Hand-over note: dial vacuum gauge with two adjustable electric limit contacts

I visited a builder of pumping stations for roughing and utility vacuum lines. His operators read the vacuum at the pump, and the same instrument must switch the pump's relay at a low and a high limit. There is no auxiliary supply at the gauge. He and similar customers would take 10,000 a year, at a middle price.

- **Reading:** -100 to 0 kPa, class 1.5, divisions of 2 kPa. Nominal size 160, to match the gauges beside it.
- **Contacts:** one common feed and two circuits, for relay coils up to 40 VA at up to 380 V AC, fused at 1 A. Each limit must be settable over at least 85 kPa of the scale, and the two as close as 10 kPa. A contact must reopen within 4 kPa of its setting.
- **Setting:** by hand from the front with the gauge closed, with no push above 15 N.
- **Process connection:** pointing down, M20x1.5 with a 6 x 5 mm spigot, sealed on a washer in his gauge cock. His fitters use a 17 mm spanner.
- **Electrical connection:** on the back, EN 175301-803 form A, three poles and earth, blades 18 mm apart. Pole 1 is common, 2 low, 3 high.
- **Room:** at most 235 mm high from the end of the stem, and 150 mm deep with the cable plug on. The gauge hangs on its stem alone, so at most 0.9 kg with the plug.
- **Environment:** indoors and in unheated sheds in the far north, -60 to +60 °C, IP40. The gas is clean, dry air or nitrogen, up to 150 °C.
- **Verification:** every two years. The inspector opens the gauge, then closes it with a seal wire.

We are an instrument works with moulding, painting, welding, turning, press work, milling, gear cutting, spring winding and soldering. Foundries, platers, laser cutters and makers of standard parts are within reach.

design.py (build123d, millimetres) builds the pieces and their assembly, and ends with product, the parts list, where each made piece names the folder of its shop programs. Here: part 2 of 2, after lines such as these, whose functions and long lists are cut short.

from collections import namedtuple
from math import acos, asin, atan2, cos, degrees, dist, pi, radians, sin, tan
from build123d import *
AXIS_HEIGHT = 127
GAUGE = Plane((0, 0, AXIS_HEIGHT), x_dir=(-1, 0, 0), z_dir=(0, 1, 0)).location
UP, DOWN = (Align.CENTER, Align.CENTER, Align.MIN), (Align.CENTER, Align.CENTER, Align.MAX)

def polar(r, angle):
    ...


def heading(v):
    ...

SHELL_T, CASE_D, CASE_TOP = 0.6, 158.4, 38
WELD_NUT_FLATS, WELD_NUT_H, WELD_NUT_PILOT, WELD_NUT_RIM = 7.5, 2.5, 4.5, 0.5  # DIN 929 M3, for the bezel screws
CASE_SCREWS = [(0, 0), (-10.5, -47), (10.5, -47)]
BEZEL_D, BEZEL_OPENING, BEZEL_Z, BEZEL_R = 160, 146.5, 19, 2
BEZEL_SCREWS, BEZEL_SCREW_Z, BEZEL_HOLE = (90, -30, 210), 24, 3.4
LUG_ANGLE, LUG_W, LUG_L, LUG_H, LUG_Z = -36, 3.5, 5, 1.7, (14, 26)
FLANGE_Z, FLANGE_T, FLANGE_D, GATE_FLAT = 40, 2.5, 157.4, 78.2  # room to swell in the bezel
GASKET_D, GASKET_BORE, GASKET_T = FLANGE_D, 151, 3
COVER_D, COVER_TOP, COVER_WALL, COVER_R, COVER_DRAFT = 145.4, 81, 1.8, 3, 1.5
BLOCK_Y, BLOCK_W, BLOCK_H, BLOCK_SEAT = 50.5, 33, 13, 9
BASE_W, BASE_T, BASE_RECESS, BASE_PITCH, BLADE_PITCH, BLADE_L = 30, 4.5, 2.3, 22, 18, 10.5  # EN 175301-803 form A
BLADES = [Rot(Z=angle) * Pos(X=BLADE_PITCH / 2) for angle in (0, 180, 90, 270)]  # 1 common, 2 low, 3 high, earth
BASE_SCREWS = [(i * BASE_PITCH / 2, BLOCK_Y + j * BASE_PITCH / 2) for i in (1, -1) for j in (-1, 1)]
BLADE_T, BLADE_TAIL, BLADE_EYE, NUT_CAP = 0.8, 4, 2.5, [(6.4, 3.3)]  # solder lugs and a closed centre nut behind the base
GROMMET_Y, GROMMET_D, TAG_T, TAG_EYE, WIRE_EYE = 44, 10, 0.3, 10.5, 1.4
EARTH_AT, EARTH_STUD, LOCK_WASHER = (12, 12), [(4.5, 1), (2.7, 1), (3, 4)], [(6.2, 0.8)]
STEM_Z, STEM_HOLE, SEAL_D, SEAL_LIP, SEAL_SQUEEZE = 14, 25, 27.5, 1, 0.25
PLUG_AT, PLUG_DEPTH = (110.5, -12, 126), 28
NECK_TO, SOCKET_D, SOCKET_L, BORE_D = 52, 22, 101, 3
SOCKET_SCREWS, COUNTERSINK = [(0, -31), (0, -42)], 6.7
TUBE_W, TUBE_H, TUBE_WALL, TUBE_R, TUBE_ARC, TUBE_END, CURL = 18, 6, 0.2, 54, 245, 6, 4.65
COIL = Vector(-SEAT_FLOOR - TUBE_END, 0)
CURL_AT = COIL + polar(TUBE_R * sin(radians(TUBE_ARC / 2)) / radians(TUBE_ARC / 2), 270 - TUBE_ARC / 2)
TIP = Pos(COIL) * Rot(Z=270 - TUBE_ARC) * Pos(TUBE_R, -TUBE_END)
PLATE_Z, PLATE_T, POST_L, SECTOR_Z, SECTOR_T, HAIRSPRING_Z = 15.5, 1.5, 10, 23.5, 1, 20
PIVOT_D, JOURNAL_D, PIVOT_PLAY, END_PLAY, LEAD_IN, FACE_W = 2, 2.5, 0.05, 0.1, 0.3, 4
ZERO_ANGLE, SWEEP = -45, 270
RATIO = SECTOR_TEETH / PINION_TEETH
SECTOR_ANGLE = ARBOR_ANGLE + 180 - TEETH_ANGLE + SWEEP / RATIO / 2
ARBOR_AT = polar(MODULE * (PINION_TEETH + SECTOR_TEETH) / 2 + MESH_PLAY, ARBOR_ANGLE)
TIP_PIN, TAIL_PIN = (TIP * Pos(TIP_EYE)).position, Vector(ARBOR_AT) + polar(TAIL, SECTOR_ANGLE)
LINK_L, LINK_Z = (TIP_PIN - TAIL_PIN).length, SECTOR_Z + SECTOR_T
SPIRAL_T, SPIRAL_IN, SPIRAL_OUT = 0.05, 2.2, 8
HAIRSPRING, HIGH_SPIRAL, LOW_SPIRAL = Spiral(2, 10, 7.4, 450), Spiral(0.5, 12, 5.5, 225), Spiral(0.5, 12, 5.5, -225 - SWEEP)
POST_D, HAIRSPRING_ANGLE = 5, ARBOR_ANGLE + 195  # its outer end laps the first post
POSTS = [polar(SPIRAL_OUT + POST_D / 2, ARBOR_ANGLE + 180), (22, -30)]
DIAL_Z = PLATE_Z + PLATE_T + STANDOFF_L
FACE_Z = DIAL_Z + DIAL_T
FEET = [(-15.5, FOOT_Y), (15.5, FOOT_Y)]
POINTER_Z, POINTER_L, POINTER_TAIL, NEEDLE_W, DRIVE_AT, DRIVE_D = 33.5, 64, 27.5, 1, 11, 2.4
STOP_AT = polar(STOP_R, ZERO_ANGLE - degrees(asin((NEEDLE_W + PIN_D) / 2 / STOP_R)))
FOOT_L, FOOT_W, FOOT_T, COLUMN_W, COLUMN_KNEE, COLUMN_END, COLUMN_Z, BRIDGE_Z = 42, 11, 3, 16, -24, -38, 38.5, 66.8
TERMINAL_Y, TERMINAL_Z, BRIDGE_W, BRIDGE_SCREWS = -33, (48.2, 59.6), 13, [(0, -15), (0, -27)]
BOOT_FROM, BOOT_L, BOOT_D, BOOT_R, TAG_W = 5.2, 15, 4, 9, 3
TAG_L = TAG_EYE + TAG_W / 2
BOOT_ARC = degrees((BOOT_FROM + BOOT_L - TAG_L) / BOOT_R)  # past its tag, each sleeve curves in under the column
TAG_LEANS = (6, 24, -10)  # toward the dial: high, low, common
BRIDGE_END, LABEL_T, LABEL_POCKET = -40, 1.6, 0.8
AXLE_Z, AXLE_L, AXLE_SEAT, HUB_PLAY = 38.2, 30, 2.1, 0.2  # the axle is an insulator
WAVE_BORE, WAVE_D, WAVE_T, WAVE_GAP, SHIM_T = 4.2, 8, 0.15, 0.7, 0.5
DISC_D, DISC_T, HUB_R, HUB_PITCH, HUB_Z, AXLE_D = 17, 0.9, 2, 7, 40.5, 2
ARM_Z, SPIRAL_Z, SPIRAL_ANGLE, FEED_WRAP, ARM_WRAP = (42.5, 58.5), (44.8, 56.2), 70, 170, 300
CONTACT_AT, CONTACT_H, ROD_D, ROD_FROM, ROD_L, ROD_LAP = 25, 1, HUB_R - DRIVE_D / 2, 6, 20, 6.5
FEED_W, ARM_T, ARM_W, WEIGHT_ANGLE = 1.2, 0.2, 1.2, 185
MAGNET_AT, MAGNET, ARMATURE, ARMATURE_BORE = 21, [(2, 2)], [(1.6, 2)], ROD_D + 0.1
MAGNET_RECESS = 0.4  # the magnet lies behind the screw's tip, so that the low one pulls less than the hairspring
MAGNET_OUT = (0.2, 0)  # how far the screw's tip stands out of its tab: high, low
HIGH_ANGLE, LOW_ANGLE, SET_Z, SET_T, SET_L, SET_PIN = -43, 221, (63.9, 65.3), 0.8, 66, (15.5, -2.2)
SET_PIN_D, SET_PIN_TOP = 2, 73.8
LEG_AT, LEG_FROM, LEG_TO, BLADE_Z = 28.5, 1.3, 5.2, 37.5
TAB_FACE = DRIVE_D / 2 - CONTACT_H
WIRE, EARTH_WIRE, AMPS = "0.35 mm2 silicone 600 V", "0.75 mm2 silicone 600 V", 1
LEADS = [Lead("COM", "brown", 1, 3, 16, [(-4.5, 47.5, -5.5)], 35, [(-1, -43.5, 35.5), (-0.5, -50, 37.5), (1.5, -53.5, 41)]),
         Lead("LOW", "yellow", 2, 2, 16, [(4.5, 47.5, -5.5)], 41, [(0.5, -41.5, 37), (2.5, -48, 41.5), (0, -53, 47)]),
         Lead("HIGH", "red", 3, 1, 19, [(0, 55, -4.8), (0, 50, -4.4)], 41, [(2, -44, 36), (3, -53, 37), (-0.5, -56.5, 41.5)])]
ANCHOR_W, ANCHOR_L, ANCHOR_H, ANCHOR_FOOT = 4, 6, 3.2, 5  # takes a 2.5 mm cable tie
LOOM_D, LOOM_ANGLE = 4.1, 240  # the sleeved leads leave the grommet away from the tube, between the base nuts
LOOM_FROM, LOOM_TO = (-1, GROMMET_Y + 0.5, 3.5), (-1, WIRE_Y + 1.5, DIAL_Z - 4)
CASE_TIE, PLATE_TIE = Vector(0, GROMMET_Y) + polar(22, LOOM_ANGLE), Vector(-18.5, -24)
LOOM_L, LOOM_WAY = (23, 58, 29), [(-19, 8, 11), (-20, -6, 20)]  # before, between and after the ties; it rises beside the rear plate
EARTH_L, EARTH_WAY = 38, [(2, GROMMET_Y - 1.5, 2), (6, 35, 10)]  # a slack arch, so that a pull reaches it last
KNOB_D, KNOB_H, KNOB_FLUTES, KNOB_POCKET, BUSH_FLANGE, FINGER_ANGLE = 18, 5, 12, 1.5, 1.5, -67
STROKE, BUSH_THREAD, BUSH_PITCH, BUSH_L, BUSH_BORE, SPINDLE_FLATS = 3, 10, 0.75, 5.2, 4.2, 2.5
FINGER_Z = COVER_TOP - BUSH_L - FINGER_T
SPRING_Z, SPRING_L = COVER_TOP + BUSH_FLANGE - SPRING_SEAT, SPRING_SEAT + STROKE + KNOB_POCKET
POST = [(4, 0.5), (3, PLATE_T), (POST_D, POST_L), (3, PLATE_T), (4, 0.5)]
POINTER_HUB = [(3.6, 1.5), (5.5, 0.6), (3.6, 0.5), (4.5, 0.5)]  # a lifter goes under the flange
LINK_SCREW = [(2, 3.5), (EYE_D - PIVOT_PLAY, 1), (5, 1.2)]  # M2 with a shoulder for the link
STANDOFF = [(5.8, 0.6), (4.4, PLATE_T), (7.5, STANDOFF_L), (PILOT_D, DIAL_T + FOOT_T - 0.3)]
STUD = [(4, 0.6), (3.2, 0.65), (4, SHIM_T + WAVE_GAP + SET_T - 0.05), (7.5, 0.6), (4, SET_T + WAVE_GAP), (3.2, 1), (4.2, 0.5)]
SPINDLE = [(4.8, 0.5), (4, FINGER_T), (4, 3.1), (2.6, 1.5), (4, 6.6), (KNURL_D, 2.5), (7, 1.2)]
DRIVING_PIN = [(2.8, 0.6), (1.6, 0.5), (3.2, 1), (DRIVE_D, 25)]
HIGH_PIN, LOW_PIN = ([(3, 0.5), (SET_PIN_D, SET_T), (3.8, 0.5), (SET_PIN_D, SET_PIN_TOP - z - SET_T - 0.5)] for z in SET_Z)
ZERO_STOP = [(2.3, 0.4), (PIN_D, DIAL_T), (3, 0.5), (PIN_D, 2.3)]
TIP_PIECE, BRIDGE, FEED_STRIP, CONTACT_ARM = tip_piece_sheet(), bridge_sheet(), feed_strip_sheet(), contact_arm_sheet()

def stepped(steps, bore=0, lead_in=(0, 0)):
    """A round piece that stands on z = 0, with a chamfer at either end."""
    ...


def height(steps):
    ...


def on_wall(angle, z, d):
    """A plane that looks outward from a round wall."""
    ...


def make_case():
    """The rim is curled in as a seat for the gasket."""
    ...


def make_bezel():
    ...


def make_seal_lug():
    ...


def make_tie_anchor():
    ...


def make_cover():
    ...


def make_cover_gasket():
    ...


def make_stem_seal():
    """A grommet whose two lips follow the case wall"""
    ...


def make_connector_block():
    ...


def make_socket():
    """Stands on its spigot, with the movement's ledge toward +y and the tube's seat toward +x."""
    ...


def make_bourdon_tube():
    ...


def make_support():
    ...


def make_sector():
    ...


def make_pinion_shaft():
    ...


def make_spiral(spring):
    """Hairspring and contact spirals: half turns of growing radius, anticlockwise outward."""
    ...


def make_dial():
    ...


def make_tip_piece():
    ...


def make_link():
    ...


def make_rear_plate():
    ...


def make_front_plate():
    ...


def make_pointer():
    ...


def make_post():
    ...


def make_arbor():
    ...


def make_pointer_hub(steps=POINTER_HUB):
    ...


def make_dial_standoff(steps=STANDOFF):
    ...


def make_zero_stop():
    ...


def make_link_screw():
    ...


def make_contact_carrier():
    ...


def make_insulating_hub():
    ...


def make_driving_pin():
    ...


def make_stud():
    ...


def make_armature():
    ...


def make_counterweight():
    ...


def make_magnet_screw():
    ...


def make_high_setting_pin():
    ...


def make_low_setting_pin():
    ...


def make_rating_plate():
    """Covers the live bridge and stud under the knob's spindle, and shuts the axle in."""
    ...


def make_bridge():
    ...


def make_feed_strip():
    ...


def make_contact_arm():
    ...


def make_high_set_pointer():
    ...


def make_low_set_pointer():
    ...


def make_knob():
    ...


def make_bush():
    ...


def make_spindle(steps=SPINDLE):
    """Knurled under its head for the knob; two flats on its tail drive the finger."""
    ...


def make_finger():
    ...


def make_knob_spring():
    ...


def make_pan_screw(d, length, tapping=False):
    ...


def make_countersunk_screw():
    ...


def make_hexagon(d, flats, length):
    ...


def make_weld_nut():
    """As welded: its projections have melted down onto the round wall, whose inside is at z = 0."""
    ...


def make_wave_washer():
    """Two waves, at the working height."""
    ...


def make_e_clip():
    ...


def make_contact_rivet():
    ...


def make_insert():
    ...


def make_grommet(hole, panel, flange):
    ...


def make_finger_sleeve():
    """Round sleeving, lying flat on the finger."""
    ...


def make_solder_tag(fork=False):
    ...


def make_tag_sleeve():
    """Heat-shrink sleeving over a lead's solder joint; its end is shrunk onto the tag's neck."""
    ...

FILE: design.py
def make_connector_base():
    with BuildPart() as base:
        with BuildSketch():
            RectangleRounded(BASE_W, BASE_W, 2.8)
            Circle(5 / 2, mode=Mode.SUBTRACT)
            add(blade_pattern(), mode=Mode.SUBTRACT)
        extrude(amount=BASE_T)
        with Locations((0, 0, BASE_T)):
            with GridLocations(BASE_PITCH, BASE_PITCH, 2, 2):
                CounterBoreHole(2.9 / 2, 6 / 2, BASE_RECESS)
            with Locations(Location((0, 6), 90), (5, -3)):
                Box(1.8, 4.4, BASE_RECESS, align=DOWN, mode=Mode.SUBTRACT)
            with Locations((-1, -6)):
                Hole(3.6 / 2, BASE_RECESS)
        with Locations((0, 0, -height(NUT_CAP))):  # keeps the plug's screw off the leads
            add(stepped(NUT_CAP, lead_in=(0.8, 0)))
        Cylinder(3.2 / 2, height(NUT_CAP) - 0.7, align=DOWN, mode=Mode.SUBTRACT)
    return base.part


def blade_section(earth):
    """The earth blade is flat; the poles are shallow channels."""
    with BuildSketch() as section:
        Rectangle(BLADE_T, 7 if earth else 6)
        if not earth:
            with Locations((-0.7, -2.6), (-0.7, 2.6)):
                Rectangle(1, 0.8)
    return section.sketch


def blade_pattern():
    return [place * blade_section(place is BLADES[-1]) for place in BLADES]


def make_blade(earth=False):
    with BuildPart() as blade:
        with BuildSketch():
            add(blade_section(earth))
        extrude(amount=BASE_T + BLADE_L)
        Box(BLADE_T, TAG_W, BLADE_TAIL, align=DOWN)
        for d, z in (2, BASE_T + BLADE_L - 4), (WIRE_EYE, -BLADE_EYE):
            with Locations(Location((0, 0, z), (0, 90, 0))):
                Hole(d / 2)
    return blade.part


def make_cable_plug():
    """Its face lies on z = 0 and its gland points to -y."""
    with BuildPart() as plug:
        for width, depth in (30.5, 5), (28, PLUG_DEPTH):
            with BuildSketch():
                RectangleRounded(width, width, 4)
            extrude(amount=-depth)
        fillet(plug.edges().group_by(Axis.Z)[0], 1.5)
        with BuildSketch():
            Circle(12.5)
            Circle(12, mode=Mode.SUBTRACT)
        extrude(amount=-0.6, mode=Mode.SUBTRACT)
        with BuildSketch():
            add(blade_pattern())
            Rectangle(10, 10)
        extrude(amount=-BLADE_L, mode=Mode.SUBTRACT)
        with Locations(Location((0, 0, -16.5), (90, 0, 0))):
            with Locations((0, 0, 12)):
                add(stepped([(21, 16.5), (16, 1), (19, 1), (18, 4.5)], 8))
        Hole(3.2 / 2)
    return plug.part


if __name__ == "__main__":
    def at(xy=(0, 0), z=0, turn=0):
        return GAUGE * Pos(Vector(xy)) * Pos(Z=z) * Rot(Z=turn)

    def spot(xy=(0, 0), z=0):
        return list(at(xy, z).position)

    FLIP = Rot(X=180)
    plate_top, pivot_z = PLATE_Z + PLATE_T, PLATE_Z + END_PLAY
    knob_z = COVER_TOP + BUSH_FLANGE + STROKE
    block = at((0, BLOCK_Y)) * Rot(Y=180)
    base = block * Pos(Z=BLOCK_SEAT)
    plug = Location(PLUG_AT, (90, 0, 0))
    arms = [at(z=ARM_Z[0], turn=HIGH_ANGLE) * Pos(Y=HUB_R) * Rot(X=-90), at(z=ARM_Z[1], turn=ZERO_ANGLE) * Pos(Y=-HUB_R) * Rot(X=90)]
    rods = [place * Pos(Z=-ROD_D / 2) * Rot(Y=90) for place in arms]
    sets = [at(turn=HIGH_ANGLE), at(turn=LOW_ANGLE)]
    tabs = [place * Pos(0, hand * TAB_FACE, z) * Rot(X=-90 * hand) for place, hand, z in zip(sets, (1, -1), ARM_Z)]
    left, right = ([GAUGE * Plane((side * COLUMN_W / 2, TERMINAL_Y, z), x_dir=(0, 1, 0), z_dir=(side, 0, 0)).location for z in TERMINAL_Z]
                   for side in (-1, 1))
    tags = [place * Pos(Z=sheet.t) * Rot(Z=180 - lean) for place, sheet, lean in zip([*left, right[0]], (FEED_STRIP, FEED_STRIP, BRIDGE), TAG_LEANS)]
    earth_tag = at(EARTH_AT, SHELL_T + height(EARTH_STUD[:1]), heading(Vector(0, GROMMET_Y) - EARTH_AT))
    anchor = at(CASE_TIE, ANCHOR_H, LOOM_ANGLE)
    m3_screw = make_pan_screw(3, 6)

    assembly = Compound(children=[
        Pos(Y=STEM_Z) * make_socket(),  # Socket-1
        at(COIL, STEM_Z) * make_bourdon_tube(),  # Bourdon tube-1
        at(z=LINK_Z - TIP_PIECE.t) * TIP * make_tip_piece(),  # Tip piece-1
        at(z=SHELL_T) * make_support(),  # Support-1
        *[at(p, SHELL_T) * FLIP * make_countersunk_screw() for p in SOCKET_SCREWS],  # Support screw
        at(z=PLATE_Z) * make_rear_plate(),  # Rear plate-1
        at(z=plate_top + POST_L) * make_front_plate(),  # Front plate-1
        *[at(p, plate_top - height(POST[:2])) * make_post() for p in POSTS],  # Post
        *[at(p, plate_top) * m3_screw for p in SOCKET_SCREWS],  # Movement screw
        at(z=pivot_z) * make_pinion_shaft(),  # Pinion shaft-1
        at(z=HAIRSPRING_Z, turn=HAIRSPRING_ANGLE) * make_spiral(HAIRSPRING),  # Hairspring-1
        at(ARBOR_AT, pivot_z) * make_arbor(),  # Arbor-1
        at(ARBOR_AT, SECTOR_Z, SECTOR_ANGLE) * make_sector(),  # Sector-1
        at(TAIL_PIN, LINK_Z + END_PLAY, heading(TIP_PIN - TAIL_PIN)) * make_link(),  # Link-1
        *[at(p, LINK_Z - height(LINK_SCREW[:1])) * make_link_screw() for p in (TIP_PIN, TAIL_PIN)],  # Link screw
        *[at(p, LINK_Z - t) * FLIP * make_hexagon(2, 4, 1.6) for p, t in [(TIP_PIN, TIP_PIECE.t), (TAIL_PIN, SECTOR_T)]],  # Link nut
        *[at(p, plate_top - height(STANDOFF[:2])) * make_dial_standoff() for p in FEET],  # Dial standoff
        at() * make_case(),  # Case-1
        *[at(p) * FLIP * make_pan_screw(4, 5) for p in CASE_SCREWS],  # Case screw
        Pos(0, STEM_Z, AXIS_HEIGHT - CASE_D / 2) * make_stem_seal(),  # Stem seal-1
        at((0, GROMMET_Y)) * make_grommet(GROMMET_D, 1, 2),  # Grommet-1
        anchor * make_tie_anchor(),  # Tie anchor-1
        block * make_connector_block(),  # Connector block-1
        base * make_connector_base(),  # Connector base-1
        *[base * place * make_blade() for place in BLADES[:3]],  # Connector blade
        base * BLADES[3] * make_blade(earth=True),  # Earth blade-1
        base * stepped([(5, BASE_T)], 3),  # Connector nut-1
        *[at(p, BASE_RECESS - BLOCK_SEAT - BASE_T) * FLIP * make_pan_screw(2.5, 16) for p in BASE_SCREWS],  # Base screw
        *[at(p, SHELL_T) * make_hexagon(2.5, 5, 2) for p in BASE_SCREWS],  # Base nut
        at(EARTH_AT, SHELL_T) * stepped(EARTH_STUD, lead_in=(0, LEAD_IN)),  # Earth stud-1
        earth_tag * make_solder_tag(),  # Earth tag-1
        earth_tag * Pos(Z=TAG_T) * stepped(LOCK_WASHER, 3.6),  # Earth washer-1
        earth_tag * Pos(Z=TAG_T + height(LOCK_WASHER)) * make_hexagon(3, 5.5, 2.4),  # Earth nut-1
        at(z=DIAL_Z) * make_dial(),  # Dial-1
        at(STOP_AT, FACE_Z - height(ZERO_STOP[:2])) * make_zero_stop(),  # Zero stop-1
        at(z=POINTER_Z, turn=ZERO_ANGLE) * make_pointer(),  # Pointer-1
        at(z=POINTER_Z - height(POINTER_HUB[:2])) * make_pointer_hub(),  # Pointer hub-1
        at(polar(DRIVE_AT, ZERO_ANGLE), POINTER_Z - height(DRIVING_PIN[:1])) * make_driving_pin(),  # Driving pin-1
        at() * make_contact_carrier(),  # Contact carrier-1
        *[at(p, FACE_Z + FOOT_T) * make_pan_screw(4, 8) for p in FEET],  # Carrier screw
        *[place * make_insert() for place in left + right],  # Terminal insert
        *[place * make_feed_strip() for place in left],  # Feed strip
        *[place * make_solder_tag(fork=True) for place in tags],  # Solder tag
        *[place * make_tag_sleeve() for place in tags],  # Tag sleeve
        *[place * m3_screw for place in [tag * Pos(Z=TAG_T) for tag in tags] + [right[1] * Pos(Z=BRIDGE.t)]],  # Terminal screw
        at(z=AXLE_Z) * stepped([(AXLE_D, AXLE_L)], lead_in=(0.2, 0.2)),  # Axle-1
        *[at(z=HUB_Z + HUB_PLAY / 2 + n * HUB_PITCH) * make_insulating_hub() for n in range(3)],  # Insulating hub
        *[place * make_contact_arm() for place in arms],  # Contact arm
        *[place * Pos(Z=ROD_FROM) * stepped([(ROD_D, ROD_L)]) for place in rods],  # Contact rod
        *[place * Pos(Z=MAGNET_AT - height(ARMATURE) / 2) * make_armature() for place in rods],  # Armature
        *[at(z=z - ARM_W / 2, turn=turn) * make_counterweight()
          for z, turn in zip(ARM_Z, (HIGH_ANGLE + WEIGHT_ANGLE, ZERO_ANGLE - WEIGHT_ANGLE))],  # Counterweight
        at(z=SPIRAL_Z[0], turn=SPIRAL_ANGLE) * make_spiral(HIGH_SPIRAL),  # Contact spiral-1
        at(z=SPIRAL_Z[1], turn=SPIRAL_ANGLE) * make_spiral(LOW_SPIRAL),  # Low contact spiral-1
        at(z=BRIDGE_Z) * make_bridge(),  # Bridge-1
        at(z=BRIDGE_Z + BRIDGE.t) * make_rating_plate(),  # Rating plate-1
        *[at(p, BRIDGE_Z + BRIDGE.t + LABEL_T - LABEL_POCKET) * make_pan_screw(2.2, 8, True) for p in BRIDGE_SCREWS],  # Bridge screw
        at(z=BRIDGE_Z - height(STUD[:5])) * make_stud(),  # Stud-1
        at(z=BRIDGE_Z - height(STUD[1:5])) * make_e_clip(),  # Clip-1
        at(z=SET_Z[0] - WAVE_GAP - SHIM_T) * stepped([(WAVE_D, SHIM_T)], 4.06),  # Shim ring-1
        *[at(z=z - WAVE_GAP) * make_wave_washer() for z in (SET_Z[0], BRIDGE_Z)],  # Wave washer
        sets[0] * Pos(Z=SET_Z[0]) * make_high_set_pointer(),  # High set pointer-1
        sets[1] * Pos(Z=SET_Z[1]) * make_low_set_pointer(),  # Low set pointer-1
        sets[0] * Pos(*SET_PIN, SET_PIN_TOP - height(HIGH_PIN)) * make_high_setting_pin(),  # High setting pin-1
        sets[1] * Pos(SET_PIN[0], -SET_PIN[1], SET_PIN_TOP - height(LOW_PIN)) * make_low_setting_pin(),  # Low setting pin-1
        *[place * Pos(X=CONTACT_AT) * make_contact_rivet() for place in tabs],  # Set contact
        *[place * Pos(MAGNET_AT, 0, out) * FLIP * make_magnet_screw() for place, out in zip(tabs, MAGNET_OUT)],  # Magnet screw
        *[place * Pos(MAGNET_AT, 0, out) * FLIP * Pos(Z=MAGNET_RECESS) * stepped(MAGNET) for place, out in zip(tabs, MAGNET_OUT)],  # Magnet
        at(z=FLANGE_Z - GASKET_T) * make_cover_gasket(),  # Cover gasket-1
        at(z=FLANGE_Z) * make_cover(),  # Cover-1
        at() * make_bezel(),  # Bezel-1
        *[GAUGE * on_wall(LUG_ANGLE, z, d).offset(LUG_H - SHELL_T).location * Rot(Z=90) * make_seal_lug()
          for z, d in zip(LUG_Z, (CASE_D, BEZEL_D))],  # Seal lug
        *[GAUGE * on_wall(a, BEZEL_SCREW_Z, CASE_D - 2 * SHELL_T).location * make_weld_nut() for a in BEZEL_SCREWS],  # Weld nut
        *[GAUGE * on_wall(a, BEZEL_SCREW_Z, BEZEL_D).location * make_pan_screw(3, 5) for a in BEZEL_SCREWS],  # Bezel screw
        at(z=COVER_TOP - BUSH_L) * make_bush(),  # Bush-1
        at(z=COVER_TOP - COVER_WALL) * FLIP * make_hexagon(BUSH_THREAD, 12, 2),  # Bush nut-1
        at(z=FINGER_Z - height(SPINDLE[:1]), turn=FINGER_ANGLE) * make_spindle(),  # Spindle-1
        at(z=FINGER_Z + height(SPINDLE[1:3]) + SPINDLE[3][1] / 2) * Torus(1.75, 0.5),  # O-ring-1
        at(z=SPRING_Z) * make_knob_spring(),  # Knob spring-1
        at(z=knob_z) * make_knob(),  # Knob-1
        at(z=FINGER_Z, turn=FINGER_ANGLE) * make_finger(),  # Finger-1
        at(z=FINGER_Z, turn=FINGER_ANGLE) * make_finger_sleeve(),  # Finger sleeve-1
        plug * make_cable_plug(),  # Cable plug-1
        plug * Pos(Z=-PLUG_DEPTH) * FLIP * make_pan_screw(3, 35),  # Plug screw-1
    ])

    def copies(piece, count):
        return [f"{piece}-{n + 1}" for n in range(count)]

    def made(material, finish, *names, **more):
        return {name: {"folder": name.lower().replace(" ", "_"), "material": material, "finish": finish, **more} for name in names}

    def bought(what, *names, **more):
        return {name: {"bought": what, **more} for name in names}

    def put(names, way=None, travel=40):
        return {"put": [names] if isinstance(names, str) else names, **({"from": list(way), "travel": travel} if way else {})}

    def group(name, *steps):
        return {"group": name, "steps": steps}

    def hinge(name, xy, z, on="frame", **more):
        return {"name": name, "type": "hinge", "on": on, "moves": name, "at": spot(xy, z), "axis": FRONT, **more}

    def soldered(copy, eye, toward, **more):
        return {"on": copy, "by": "solder", "at": list(eye.position), "out": list((Vector(toward) - eye.position).normalized()), **more}

    def in_sleeve(tag, angle):
        return list((tag * Pos(TAG_L, 0, -BOOT_R) * Rot(Y=angle) * Pos(Z=BOOT_R + TAG_T / 2)).position)

    FRONT, REAR, LEFT, RIGHT, ABOVE, BELOW = [0, 1, 0], [0, -1, 0], [1, 0, 0], [-1, 0, 0], [0, 0, 1], [0, 0, -1]
    CONNECTOR = "appliance connector EN 175301-803 form A, 3 poles and earth, 400 V 10 A"
    PLUG = "angled cable plug EN 175301-803 form A, 3 poles and earth, with gasket, gland and M3 screw"
    TILT = 16  # the measuring system goes into the case stem first, at this angle
    wetted = ["Socket-1", "Bourdon tube-1", "Tip piece-1"]
    limits = [(1, "Insulating hub-1", "High set pointer-1", "High setting pin-1", "Contact spiral-1", FRONT),
              (2, "Insulating hub-3", "Low set pointer-1", "Low setting pin-1", "Low contact spiral-1", REAR)]
    lugs = [base * place * Pos(-BLADE_T / 2, 0, -BLADE_EYE) for place in BLADES]
    limits_meet = LOW_ANGLE - HIGH_ANGLE - 2 * degrees(atan2(LEG_TO, LEG_AT))
    last_setting = degrees(asin((BRIDGE_W + SET_PIN_D) / 2 / Vector(SET_PIN).length)) - 90 - heading(Vector(SET_PIN))
    high_end, low_end = last_setting - HIGH_ANGLE, 180 - last_setting - LOW_ANGLE

    product = {
        "name": "Electrocontact dial vacuum gauge",
        "yearly": 10000,
        "pieces": {
            **made("steel DC01", "#2b2b2d paint", "Case", "Bezel", "Seal lug", "Tie anchor"),
            **made("steel DC01", "zinc steel", "Support"),
            **made("acrylic", "clear", "Cover"),
            **made("rubber EPDM", "black rubber", "Stem seal"),
            **made("foam", "black rubber", "Cover gasket"),  # self-adhesive closed-cell EPDM sponge
            **made("PBT-GF30 V0", "black plastic", "Connector block", "Contact carrier", "Rating plate", "Insulating hub", "Bush", "Knob"),
            **made("PBT-GF30 V0", "black plastic", "Driving pin", set=True),
            **made("brass C360", "brass", "Socket"),
            **made("nickel silver", "nickel", "Pinion shaft"),
            **made("nickel silver", "nickel", "Arbor", "Stud", "Spindle", "High setting pin", "Low setting pin", "Zero stop", set=True),
            **made("nickel silver", "nickel", "Bridge", "Feed strip", "Link screw"),
            **made("G10 laminate", "pale green plastic", "Finger", flexible=True),
            **made("nickel silver", "#1668c8 paint", "High set pointer", "Low set pointer"),
            **made("brass C260", "brass", "Tip piece", "Link", "Rear plate", "Front plate", "Sector", "Counterweight", "Magnet screw"),
            **made("brass C260", "brass", "Post", "Dial standoff", "Pointer hub", set=True),
            **made("phosphor bronze", "bronze", "Bourdon tube", "Hairspring", flexible=True),
            **made("beryllium copper", "bronze", "Contact spiral", "Low contact spiral", flexible=True),  # C17510, 0.23 ohm each
            **made("phosphor bronze", "silver", "Contact arm"),
            **made("aluminium 5052-H32", "white paint", "Dial", inside="black paint"),
            **made("aluminium 5052-H32", "black paint", "Pointer"),
            **made("free-cutting steel 11SMnPb30", "tinned", "Armature"),
            **made("stainless steel 304", "stainless steel", "Knob spring"),
            **bought("ISO7045 M4x5", "Case screw"),
            **bought("ISO7045 M4x8", "Carrier screw"),
            **bought("ISO7045 M3x6", "Movement screw", "Terminal screw"),
            **bought("ISO7045 M2.5x16", "Base screw"),
            **bought("ISO10642 M3x8", "Support screw"),
            **bought("ISO7045 M3x5", "Bezel screw"),
            **bought("TAPPING 2.2x8", "Bridge screw"),
            **bought("ISO4032 M2", "Link nut"),
            **bought("ISO4032 M2.5", "Base nut"),
            **bought("ISO4032 M3", "Earth nut"),
            **bought("spring lock washer M3, DIN 127 B, 3.1 x 6.2 x 0.8", "Earth washer", material="zinc steel", finish="zinc steel", grams=0.11),
            **bought("weld stud M3 x 6, ISO 13918 PT, steel 4.8, copper plated", "Earth stud", material="mild steel S235", finish="copper plated steel",
                     grams=0.35, threads=[{"male": True, "d": 3, "pitch": 0.5, "from": [0, 0, 2], "to": [0, 0, height(EARTH_STUD)]}]),
            **bought("hexagon weld nut M3, DIN 929, steel", "Weld nut", material="mild steel S235", finish="steel", grams=0.8,
                     threads=[{"male": False, "d": 3, "pitch": 0.5, "from": [0, 0, -WELD_NUT_H], "to": [0, 0, WELD_NUT_RIM]}]),
            **bought("INSERT M3x5", "Terminal insert"),
            **bought("ground ceramic dowel pin 2 x 30, zirconia", "Axle", material="zirconia ceramic", finish="white plastic", grams=0.56),
            **bought("wave spring washer 4.2 x 8 x 0.15, for 4 mm shaft, free height 1, 10 N at 0.7", "Wave washer",
                     material="stainless spring steel 301", finish="stainless steel", grams=0.04, flexible=True),
            **bought("shim ring 4 x 8 x 0.5, steel, DIN 988", "Shim ring", material="steel strip, cold rolled", finish="steel", grams=0.148),
            **bought("DIN6799 3.2", "Clip"),
            **bought("hard ferrite disc magnet 2 x 2, axial, 0.38 T", "Magnet", material="ceramic ferrite magnet", finish="dark grey paint", grams=0.03),
            **bought("ORING 2.5x1", "O-ring", material="silicone"),
            **bought("silicone-coated glass-fibre sleeving, bore 3, wall 0.4, 4 kV, 18 long", "Finger sleeve", material="glass fibre", finish="white plastic", grams=0.1),
            **bought("silver-nickel 80/20 contact, head 3 x 1, as riveted", "Set contact", material="silver contact AgNi", finish="silver"),
            **bought("silver-nickel 80/20 contact wire 0.8 x 20", "Contact rod", material="silver contact AgNi", finish="silver"),
            **bought("adhesive-lined heat-shrink sleeving 4.8, red, 600 V, 15 long", "Tag sleeve", material="polyolefin", finish="red plastic", grams=0.09,
                     flexible=True),
            **bought("fork solder tag M3, straight", "Solder tag", material="brass, tinned", finish="tinned", grams=0.09),
            **bought("solder tag M3, straight", "Earth tag", material="brass, tinned", finish="tinned", grams=0.1),
            **bought("rubber grommet for a 10 mm hole, 10 x 7, 1 mm panel", "Grommet", material="rubber", finish="black rubber", grams=0.65,
                     flexible=True),  # of silicone rubber, for -60 C
            **bought("thin panel nut M10x0.75, hexagon 12, 2 thick, brass", "Bush nut", material="brass", finish="nickel", grams=0.9,
                     threads=[{"male": False, "d": BUSH_THREAD, "pitch": BUSH_PITCH, "from": [0, 0, 0], "to": [0, 0, 2]}]),
            **bought(CONNECTOR, "Connector base", material="PA6-GF30 V0", finish="black plastic", grams=5),
            **bought(CONNECTOR, "Connector blade", "Earth blade", "Connector nut", material="brass", finish="nickel"),
            **bought(PLUG, "Cable plug", material="PA6-GF30 V0", finish="black plastic", grams=20),
            **bought(PLUG, "Plug screw", material="steel", finish="zinc steel", grams=2),
        },
        "bodies": {
            "frame": ["Socket-1"],
            "tip": ["Tip piece-1", "Link screw-1", "Link nut-1"],
            "link": ["Link-1"],
            "sector": ["Sector-1", "Arbor-1", "Link screw-2", "Link nut-2"],
            "pointer": ["Pinion shaft-1", "Pointer hub-1", "Pointer-1", "Driving pin-1"],
            "high arm": ["Insulating hub-1", "Contact arm-1", "Contact rod-1", "Armature-1", "Counterweight-1"],
            "low arm": ["Insulating hub-3", "Contact arm-2", "Contact rod-2", "Armature-2", "Counterweight-2"],
            "high limit": ["High set pointer-1", "High setting pin-1", "Set contact-1", "Magnet screw-1", "Magnet-1"],
            "low limit": ["Low set pointer-1", "Low setting pin-1", "Set contact-2", "Magnet screw-2", "Magnet-2"],
            "knob": ["Knob-1", "Spindle-1", "Finger-1", "Finger sleeve-1", "O-ring-1"],
        },
        "joins": [  # the screws and nuts inside are also locked with lacquer
            ["Seal lug-1", "Case-1", "weld"], ["Seal lug-2", "Bezel-1", "weld"], ["Earth stud-1", "Case-1", "weld"],
            *[[piece, "Case-1", "weld"] for piece in [*copies("Weld nut", 3), "Tie anchor-1"]],  # projection and spot welds
            ["Bourdon tube-1", "Socket-1", "solder"], ["Bourdon tube-1", "Tip piece-1", "solder"],
            *[[post, plate, "stake"] for post in copies("Post", 2) for plate in ("Rear plate-1", "Front plate-1")],
            *[[standoff, "Rear plate-1", "stake"] for standoff in copies("Dial standoff", 2)],
            ["Arbor-1", "Sector-1", "stake"], ["Hairspring-1", "Post-1", "solder"],
            ["Pointer hub-1", "Pointer-1", "stake"], ["Driving pin-1", "Pointer-1", "stake"], ["Pointer hub-1", "Pinion shaft-1", "press"],
            ["Cover gasket-1", "Cover-1", "glue"], ["Zero stop-1", "Dial-1", "stake"], ["Stud-1", "Bridge-1", "stake"],
            ["Knob-1", "Spindle-1", "overmould"], ["Spindle-1", "Finger-1", "stake"], ["Finger sleeve-1", "Finger-1", "glue"],
            *[[f"Tag sleeve-{n}", f"Solder tag-{n}", "glue"] for n in (1, 2, 3)],
            *[[insert, "Contact carrier-1", "press"] for insert in copies("Terminal insert", 4)],  # knurled and set hot
            *[join for n, hub, pointer, pin, spiral, _ in limits for join in [
                [f"Contact arm-{n}", hub, "crimp"], [f"Contact rod-{n}", f"Contact arm-{n}", "solder"],
                [f"Armature-{n}", f"Contact rod-{n}", "solder"], [f"Counterweight-{n}", f"Contact arm-{n}", "solder"],
                [spiral, f"Feed strip-{n}", "solder"], [f"Magnet-{n}", f"Magnet screw-{n}", "glue"],
                [f"Magnet screw-{n}", pointer, "glue"],  # locking lacquer, once the snap is set
                [f"Set contact-{n}", pointer, "stake"], [pin, pointer, "stake"]]],
        ],
        "joints": [
            hinge("tip", CURL_AT, STEM_Z, range=[-CURL, 0], flexes="Bourdon tube-1", holds_by="load"),  # the whole arc bends
            hinge("link", TIP_PIN, LINK_Z, on="tip"),
            hinge("sector", ARBOR_AT, SECTOR_Z),
            hinge("pointer", (0, 0), SECTOR_Z, range=[0, SWEEP]),  # full vacuum ends its travel
            hinge("high arm", (0, 0), ARM_Z[0], range=[ZERO_ANGLE - HIGH_ANGLE, ZERO_ANGLE - HIGH_ANGLE + SWEEP]),
            hinge("low arm", (0, 0), ARM_Z[1], range=[0, SWEEP]),
            hinge("high limit", (0, 0), SET_Z[0], range=[high_end, limits_meet], holds_by=["Wave washer-1", "High set pointer-1"]),
            hinge("low limit", (0, 0), SET_Z[1], range=[-limits_meet, low_end], holds_by=["Wave washer-2", "Low set pointer-1"]),
            {"name": "knob", "type": "turn-slide", "on": "frame", "moves": "knob", "at": spot(z=COVER_TOP), "axis": FRONT, "range": [-STROKE, 0]},
        ],
        "stops": [
            {"joint": "pointer", "at": 0, "between": ["Pointer-1", "Zero stop-1"]},
            {"joint": "high limit", "at": high_end, "between": ["High setting pin-1", "Bridge-1"]},
            {"joint": "low limit", "at": low_end, "between": ["Low setting pin-1", "Bridge-1"]},
            {"joint": "high limit", "at": limits_meet, "between": ["High set pointer-1", "Low set pointer-1"]},
            {"joint": "low limit", "at": -limits_meet, "between": ["Low set pointer-1", "High set pointer-1"]},
            {"joint": "knob.slide", "at": 0, "between": ["Finger-1", "Bush-1"]},
            {"joint": "knob.slide", "at": -STROKE, "between": ["Knob-1", "Bush-1"]},
        ],
        "loops": [{"between": ["link", "sector"], "at": spot(TAIL_PIN, LINK_Z), "axis": FRONT}],
        "couples": [{"follows": "pointer", "drive": "sector", "ratio": -RATIO, "between": ["Pinion shaft-1", "Sector-1"]}],
        "followers": [{"joint": "high limit", "between": ["High setting pin-1", "Finger sleeve-1"], "pushed": True},
                      {"joint": "low limit", "between": ["Low setting pin-1", "Finger sleeve-1"], "pushed": True},
                      {"joint": "high arm", "between": ["Contact rod-1", "Driving pin-1", "Set contact-1"], "toward": -1},
                      {"joint": "low arm", "between": ["Contact rod-2", "Driving pin-1", "Set contact-2"], "toward": 1}],
        "springs": [  # the spirals' inner ends are soldered to the pinion shaft and the contact arms
            {"copy": "Knob spring-1", "from": ["frame", spot(z=SPRING_Z)], "to": ["knob", spot(z=SPRING_Z + SPRING_L)]},
            *[{"copy": copy, "from": ["frame", spot(polar(SPIRAL_OUT, angle), z)], "to": [body, spot(polar(SPIRAL_IN, angle), z)]}
              for copy, body, angle, z in [("Hairspring-1", "pointer", HAIRSPRING_ANGLE, HAIRSPRING_Z),
                                           ("Contact spiral-1", "high arm", SPIRAL_ANGLE, SPIRAL_Z[0]),
                                           ("Low contact spiral-1", "low arm", SPIRAL_ANGLE, SPIRAL_Z[1])]],
        ],
        "harnesses": [  # each wire is hooked through its eyes, then soldered; the plant's cable is fitted to the plug on site
            {"name": "Contact leads", "after": "Connector base-1",
             "ends": {**{f"blade {w.pin}": soldered(f"Connector blade-{w.pin}", lugs[w.pin - 1], spot(w.block_way[0])) for w in LEADS},
                      **{f"{w.net} tag": soldered(f"Solder tag-{w.tag}", tags[w.tag - 1] * Pos(TAG_EYE + WIRE_EYE / 2, 0, TAG_T / 2),
                                                  in_sleeve(tags[w.tag - 1], 0), after=f"Solder tag-{w.tag}") for w in LEADS}},
             "holds": {"grommet": {"at": spot(LOOM_FROM), "along": list(anchor.x_axis.direction / 2 + Vector(FRONT))},
                       "case tie": {"tie": "Tie anchor-1", "at": spot(CASE_TIE, ANCHOR_H + SHELL_T + LOOM_D / 2),
                                    "along": list(anchor.x_axis.direction), "after": "Earth nut-1"},
                       "plate tie": {"tie": "Rear plate-1", "at": spot(PLATE_TIE, plate_top + LOOM_D / 2), "along": BELOW, "after": "Case screw-1"},
                       "dial": {"at": spot(LOOM_TO), "along": FRONT}},
             "runs": [*[[f"blade {w.pin}", w.in_block, *map(spot, w.block_way), "grommet"] for w in LEADS],
                      {"via": ["grommet", LOOM_L[0], "case tie", LOOM_L[1], *map(spot, LOOM_WAY), "plate tie", LOOM_L[2], "dial"],
                       "cover": "white sleeve"},  # silicone-coated glass fibre, wherever the leads pass earthed metal
                      *[{"via": ["dial", w.in_loop, *map(spot, w.loop_way), in_sleeve(tags[w.tag - 1], BOOT_ARC), f"{w.net} tag"],
                         "dressed": True} for w in LEADS]],
             "wires": [[w.net, f"blade {w.pin}.1", f"{w.net} tag.1", f"{WIRE} {w.colour}", AMPS] for w in LEADS]},
            {"name": "Earth lead", "after": "Connector base-1",
             "ends": {"earth blade": soldered("Earth blade-1", lugs[3], spot(EARTH_WAY[0])),
                      "earth tag": soldered("Earth tag-1", earth_tag * Pos(TAG_EYE, 0, TAG_T), spot(EARTH_WAY[-1]), after="Earth tag-1")},
             "runs": [["earth blade", EARTH_L, *map(spot, EARTH_WAY), "earth tag"]],
             "wires": [["PE", "earth blade.1", "earth tag.1", f"{EARTH_WIRE} green-yellow"]]},
        ],
        "order": [
            group("sector", put("Arbor-1"), put("Sector-1", FRONT)),
            group("pinion", put("Pinion shaft-1"), put("Hairspring-1", REAR)),
            group("movement", put("Rear plate-1"), put(copies("Post", 2) + copies("Dial standoff", 2), FRONT), put("@pinion", FRONT),
                  put("@sector", FRONT), put("Front plate-1", FRONT)),
            group("system", put("Socket-1"), put("Bourdon tube-1", LEFT, 15), put("Tip piece-1", -(GAUGE * TIP).y_axis.direction, 15),
                  put("Support-1", REAR), put(copies("Support screw", 2), REAR), put("@movement", FRONT), put(copies("Movement screw", 2), FRONT),
                  put("Link-1", FRONT), put(copies("Link screw", 2), FRONT), put(copies("Link nut", 2), REAR)),
            group("dial", put("Dial-1"), put("Zero stop-1", FRONT)),

            group("pointer", put("Pointer hub-1"), put("Pointer-1", FRONT), put("Driving pin-1", FRONT)),
            *[step for n, hub, pointer, pin, spiral, side in limits
              for step in [group(f"arm {n}", put(f"Contact arm-{n}"), put(f"Contact rod-{n}", -arms[n - 1].z_axis.direction),
                                 put(f"Armature-{n}", arms[n - 1].x_axis.direction), put(f"Counterweight-{n}", -arms[n - 1].x_axis.direction),
                                 put(spiral, side), put(hub, FRONT)),
                           group(f"magnet {n}", put(f"Magnet screw-{n}"), put(f"Magnet-{n}", tabs[n - 1].z_axis.direction)),
                           group(f"limit {n}", put(pointer), put(pin, FRONT), put(f"Set contact-{n}", tabs[n - 1].z_axis.direction),
                                 put(f"@magnet {n}", -tabs[n - 1].z_axis.direction))]],
            group("bridge", put("Stud-1"), put("@limit 2", FRONT), put("Wave washer-2", FRONT), put("Bridge-1", FRONT),
                  put("@limit 1", REAR), put("Wave washer-1", REAR), put("Shim ring-1", REAR), put("Clip-1", LEFT)),
            group("contacts", put("Contact carrier-1"), put(copies("Terminal insert", 4)[:2], LEFT), put(copies("Terminal insert", 4)[2:], RIGHT),
                  *[put(piece, FRONT) for piece in ("Axle-1", "@arm 1", "Insulating hub-2", "@arm 2")],
                  put(copies("Feed strip", 2), -arms[0].x_axis.direction), {"put": ["@bridge"], "path": [[0, 7.5, 0], [-4, 0, 4], [0, 40, 0]]},
                  put(copies("Terminal screw", 4)[:2], LEFT), put(copies("Terminal screw", 4)[2:], RIGHT),
                  put("Rating plate-1", FRONT), put(copies("Bridge screw", 2), FRONT)),
            group("knob", put("Spindle-1"), put("Knob-1", REAR),  # moulded on
                  put("Knob spring-1", REAR), put("O-ring-1", REAR)),
            group("cover", put("Cover-1"), put("Bush-1", FRONT), put("Bush nut-1", REAR, 60), put("@knob", FRONT), put("Finger-1", REAR, 60),
                  put("Finger sleeve-1", at(turn=FINGER_ANGLE).x_axis.direction, 20), put("Cover gasket-1", REAR)),
            group("bezel", put("Bezel-1"), put("Seal lug-2", at(turn=LUG_ANGLE).x_axis.direction)),
            group("connector", put(["Connector base-1", *copies("Connector blade", 3), "Earth blade-1", "Connector nut-1"])),  # wired on the bench
            *[group(f"tag {n}", put(f"Solder tag-{n}"), put(f"Tag sleeve-{n}", tag.x_axis.direction, 10)) for n, tag in enumerate(tags, 1)],
            put("Case-1"), put("Seal lug-1", at(turn=LUG_ANGLE).x_axis.direction), put(["Earth stud-1", "Tie anchor-1"], FRONT, 60),  # welded before painting
            *[put(f"Weld nut-{n + 1}", -at(turn=angle).x_axis.direction) for n, angle in enumerate(BEZEL_SCREWS)],
            put("Stem seal-1", BELOW), put("Grommet-1", REAR), put("Connector block-1", REAR), put("@connector", REAR),
            put(copies("Base screw", 4), REAR), put(copies("Base nut", 4), FRONT, 60),
            *[put(piece, FRONT, 60) for piece in ("Earth tag-1", "Earth washer-1", "Earth nut-1")],
            {"put": ["@system"], "turn": {"at": spot((0, -CASE_D / 2), STEM_Z), "axis": RIGHT, "angle": TILT},
             "path": [[0, *polar(60, 90 - TILT)], [0, 60, 0]]},
            put(copies("Case screw", 3), REAR), put("@dial", FRONT), put("@pointer", FRONT),
            put("@contacts", FRONT), put(copies("Carrier screw", 2), FRONT, 60),
            *[put(f"@tag {n}", tags[n - 1].x_axis.direction, 6) for n in (2, 1, 3)],  # then the terminal screws are tightened
            put("@cover", FRONT, 60), put("@bezel", FRONT, 80),
            *[put(f"Bezel screw-{n + 1}", at(turn=angle).x_axis.direction) for n, angle in enumerate(BEZEL_SCREWS)],
            put(["Cable plug-1", "Plug screw-1"], LEFT),
        ],
        "show": [{"move": move, "seconds": seconds} for move, seconds in [
            ({"tip": -CURL / 2}, 0.9),
            ({"knob.slide": -STROKE}, 0.2), ({"knob.turn": 65}, 0.7), ({"knob.slide": 0}, 0.2), ({"knob.turn": -50}, 0.4),
            ({"knob.slide": -STROKE}, 0.2), ({"knob.turn": -115}, 0.7), ({"knob.slide": 0}, 0.2),
            ({"tip": -CURL}, 1), ({"tip": 0}, 1.7)]],
        "spec": {  # the 1 bar acts from outside the tube; the 1 A contacts are fused in the plant's control circuit
            "size": [None, None, 209], "grams": 800, "volts": 380, "ip": 40, "celsius": [-60, 60], "range_c": [-50, 150], "mbar": 15, "bar": 1,
            "mates": [["Socket-1", "M20x1.5"], ["Connector base-1", "EN 175301-803 form A"]],
            "vacuum": wetted, "wetted": wetted, "meets": ["air"],
            "flows": [{"of": "air", "bar": 1, "in": [0, STEM_Z, 1], "out": spot((TIP * Pos(Y=2)).position, STEM_Z), "bore": BORE_D}],
            "work": [{"drive": "tip", "by": "fluid", "out": "pointer", "travel": SWEEP}],
            "loads": [{"in": "Bourdon tube-1", "bar": 1}, {"on": "Knob-1", "newtons": 15, "way": REAR}],
        },
        "stands": False,
        "mounted": ["Socket-1"],
        "beside": ["Cable plug-1", "Plug screw-1"],
    }
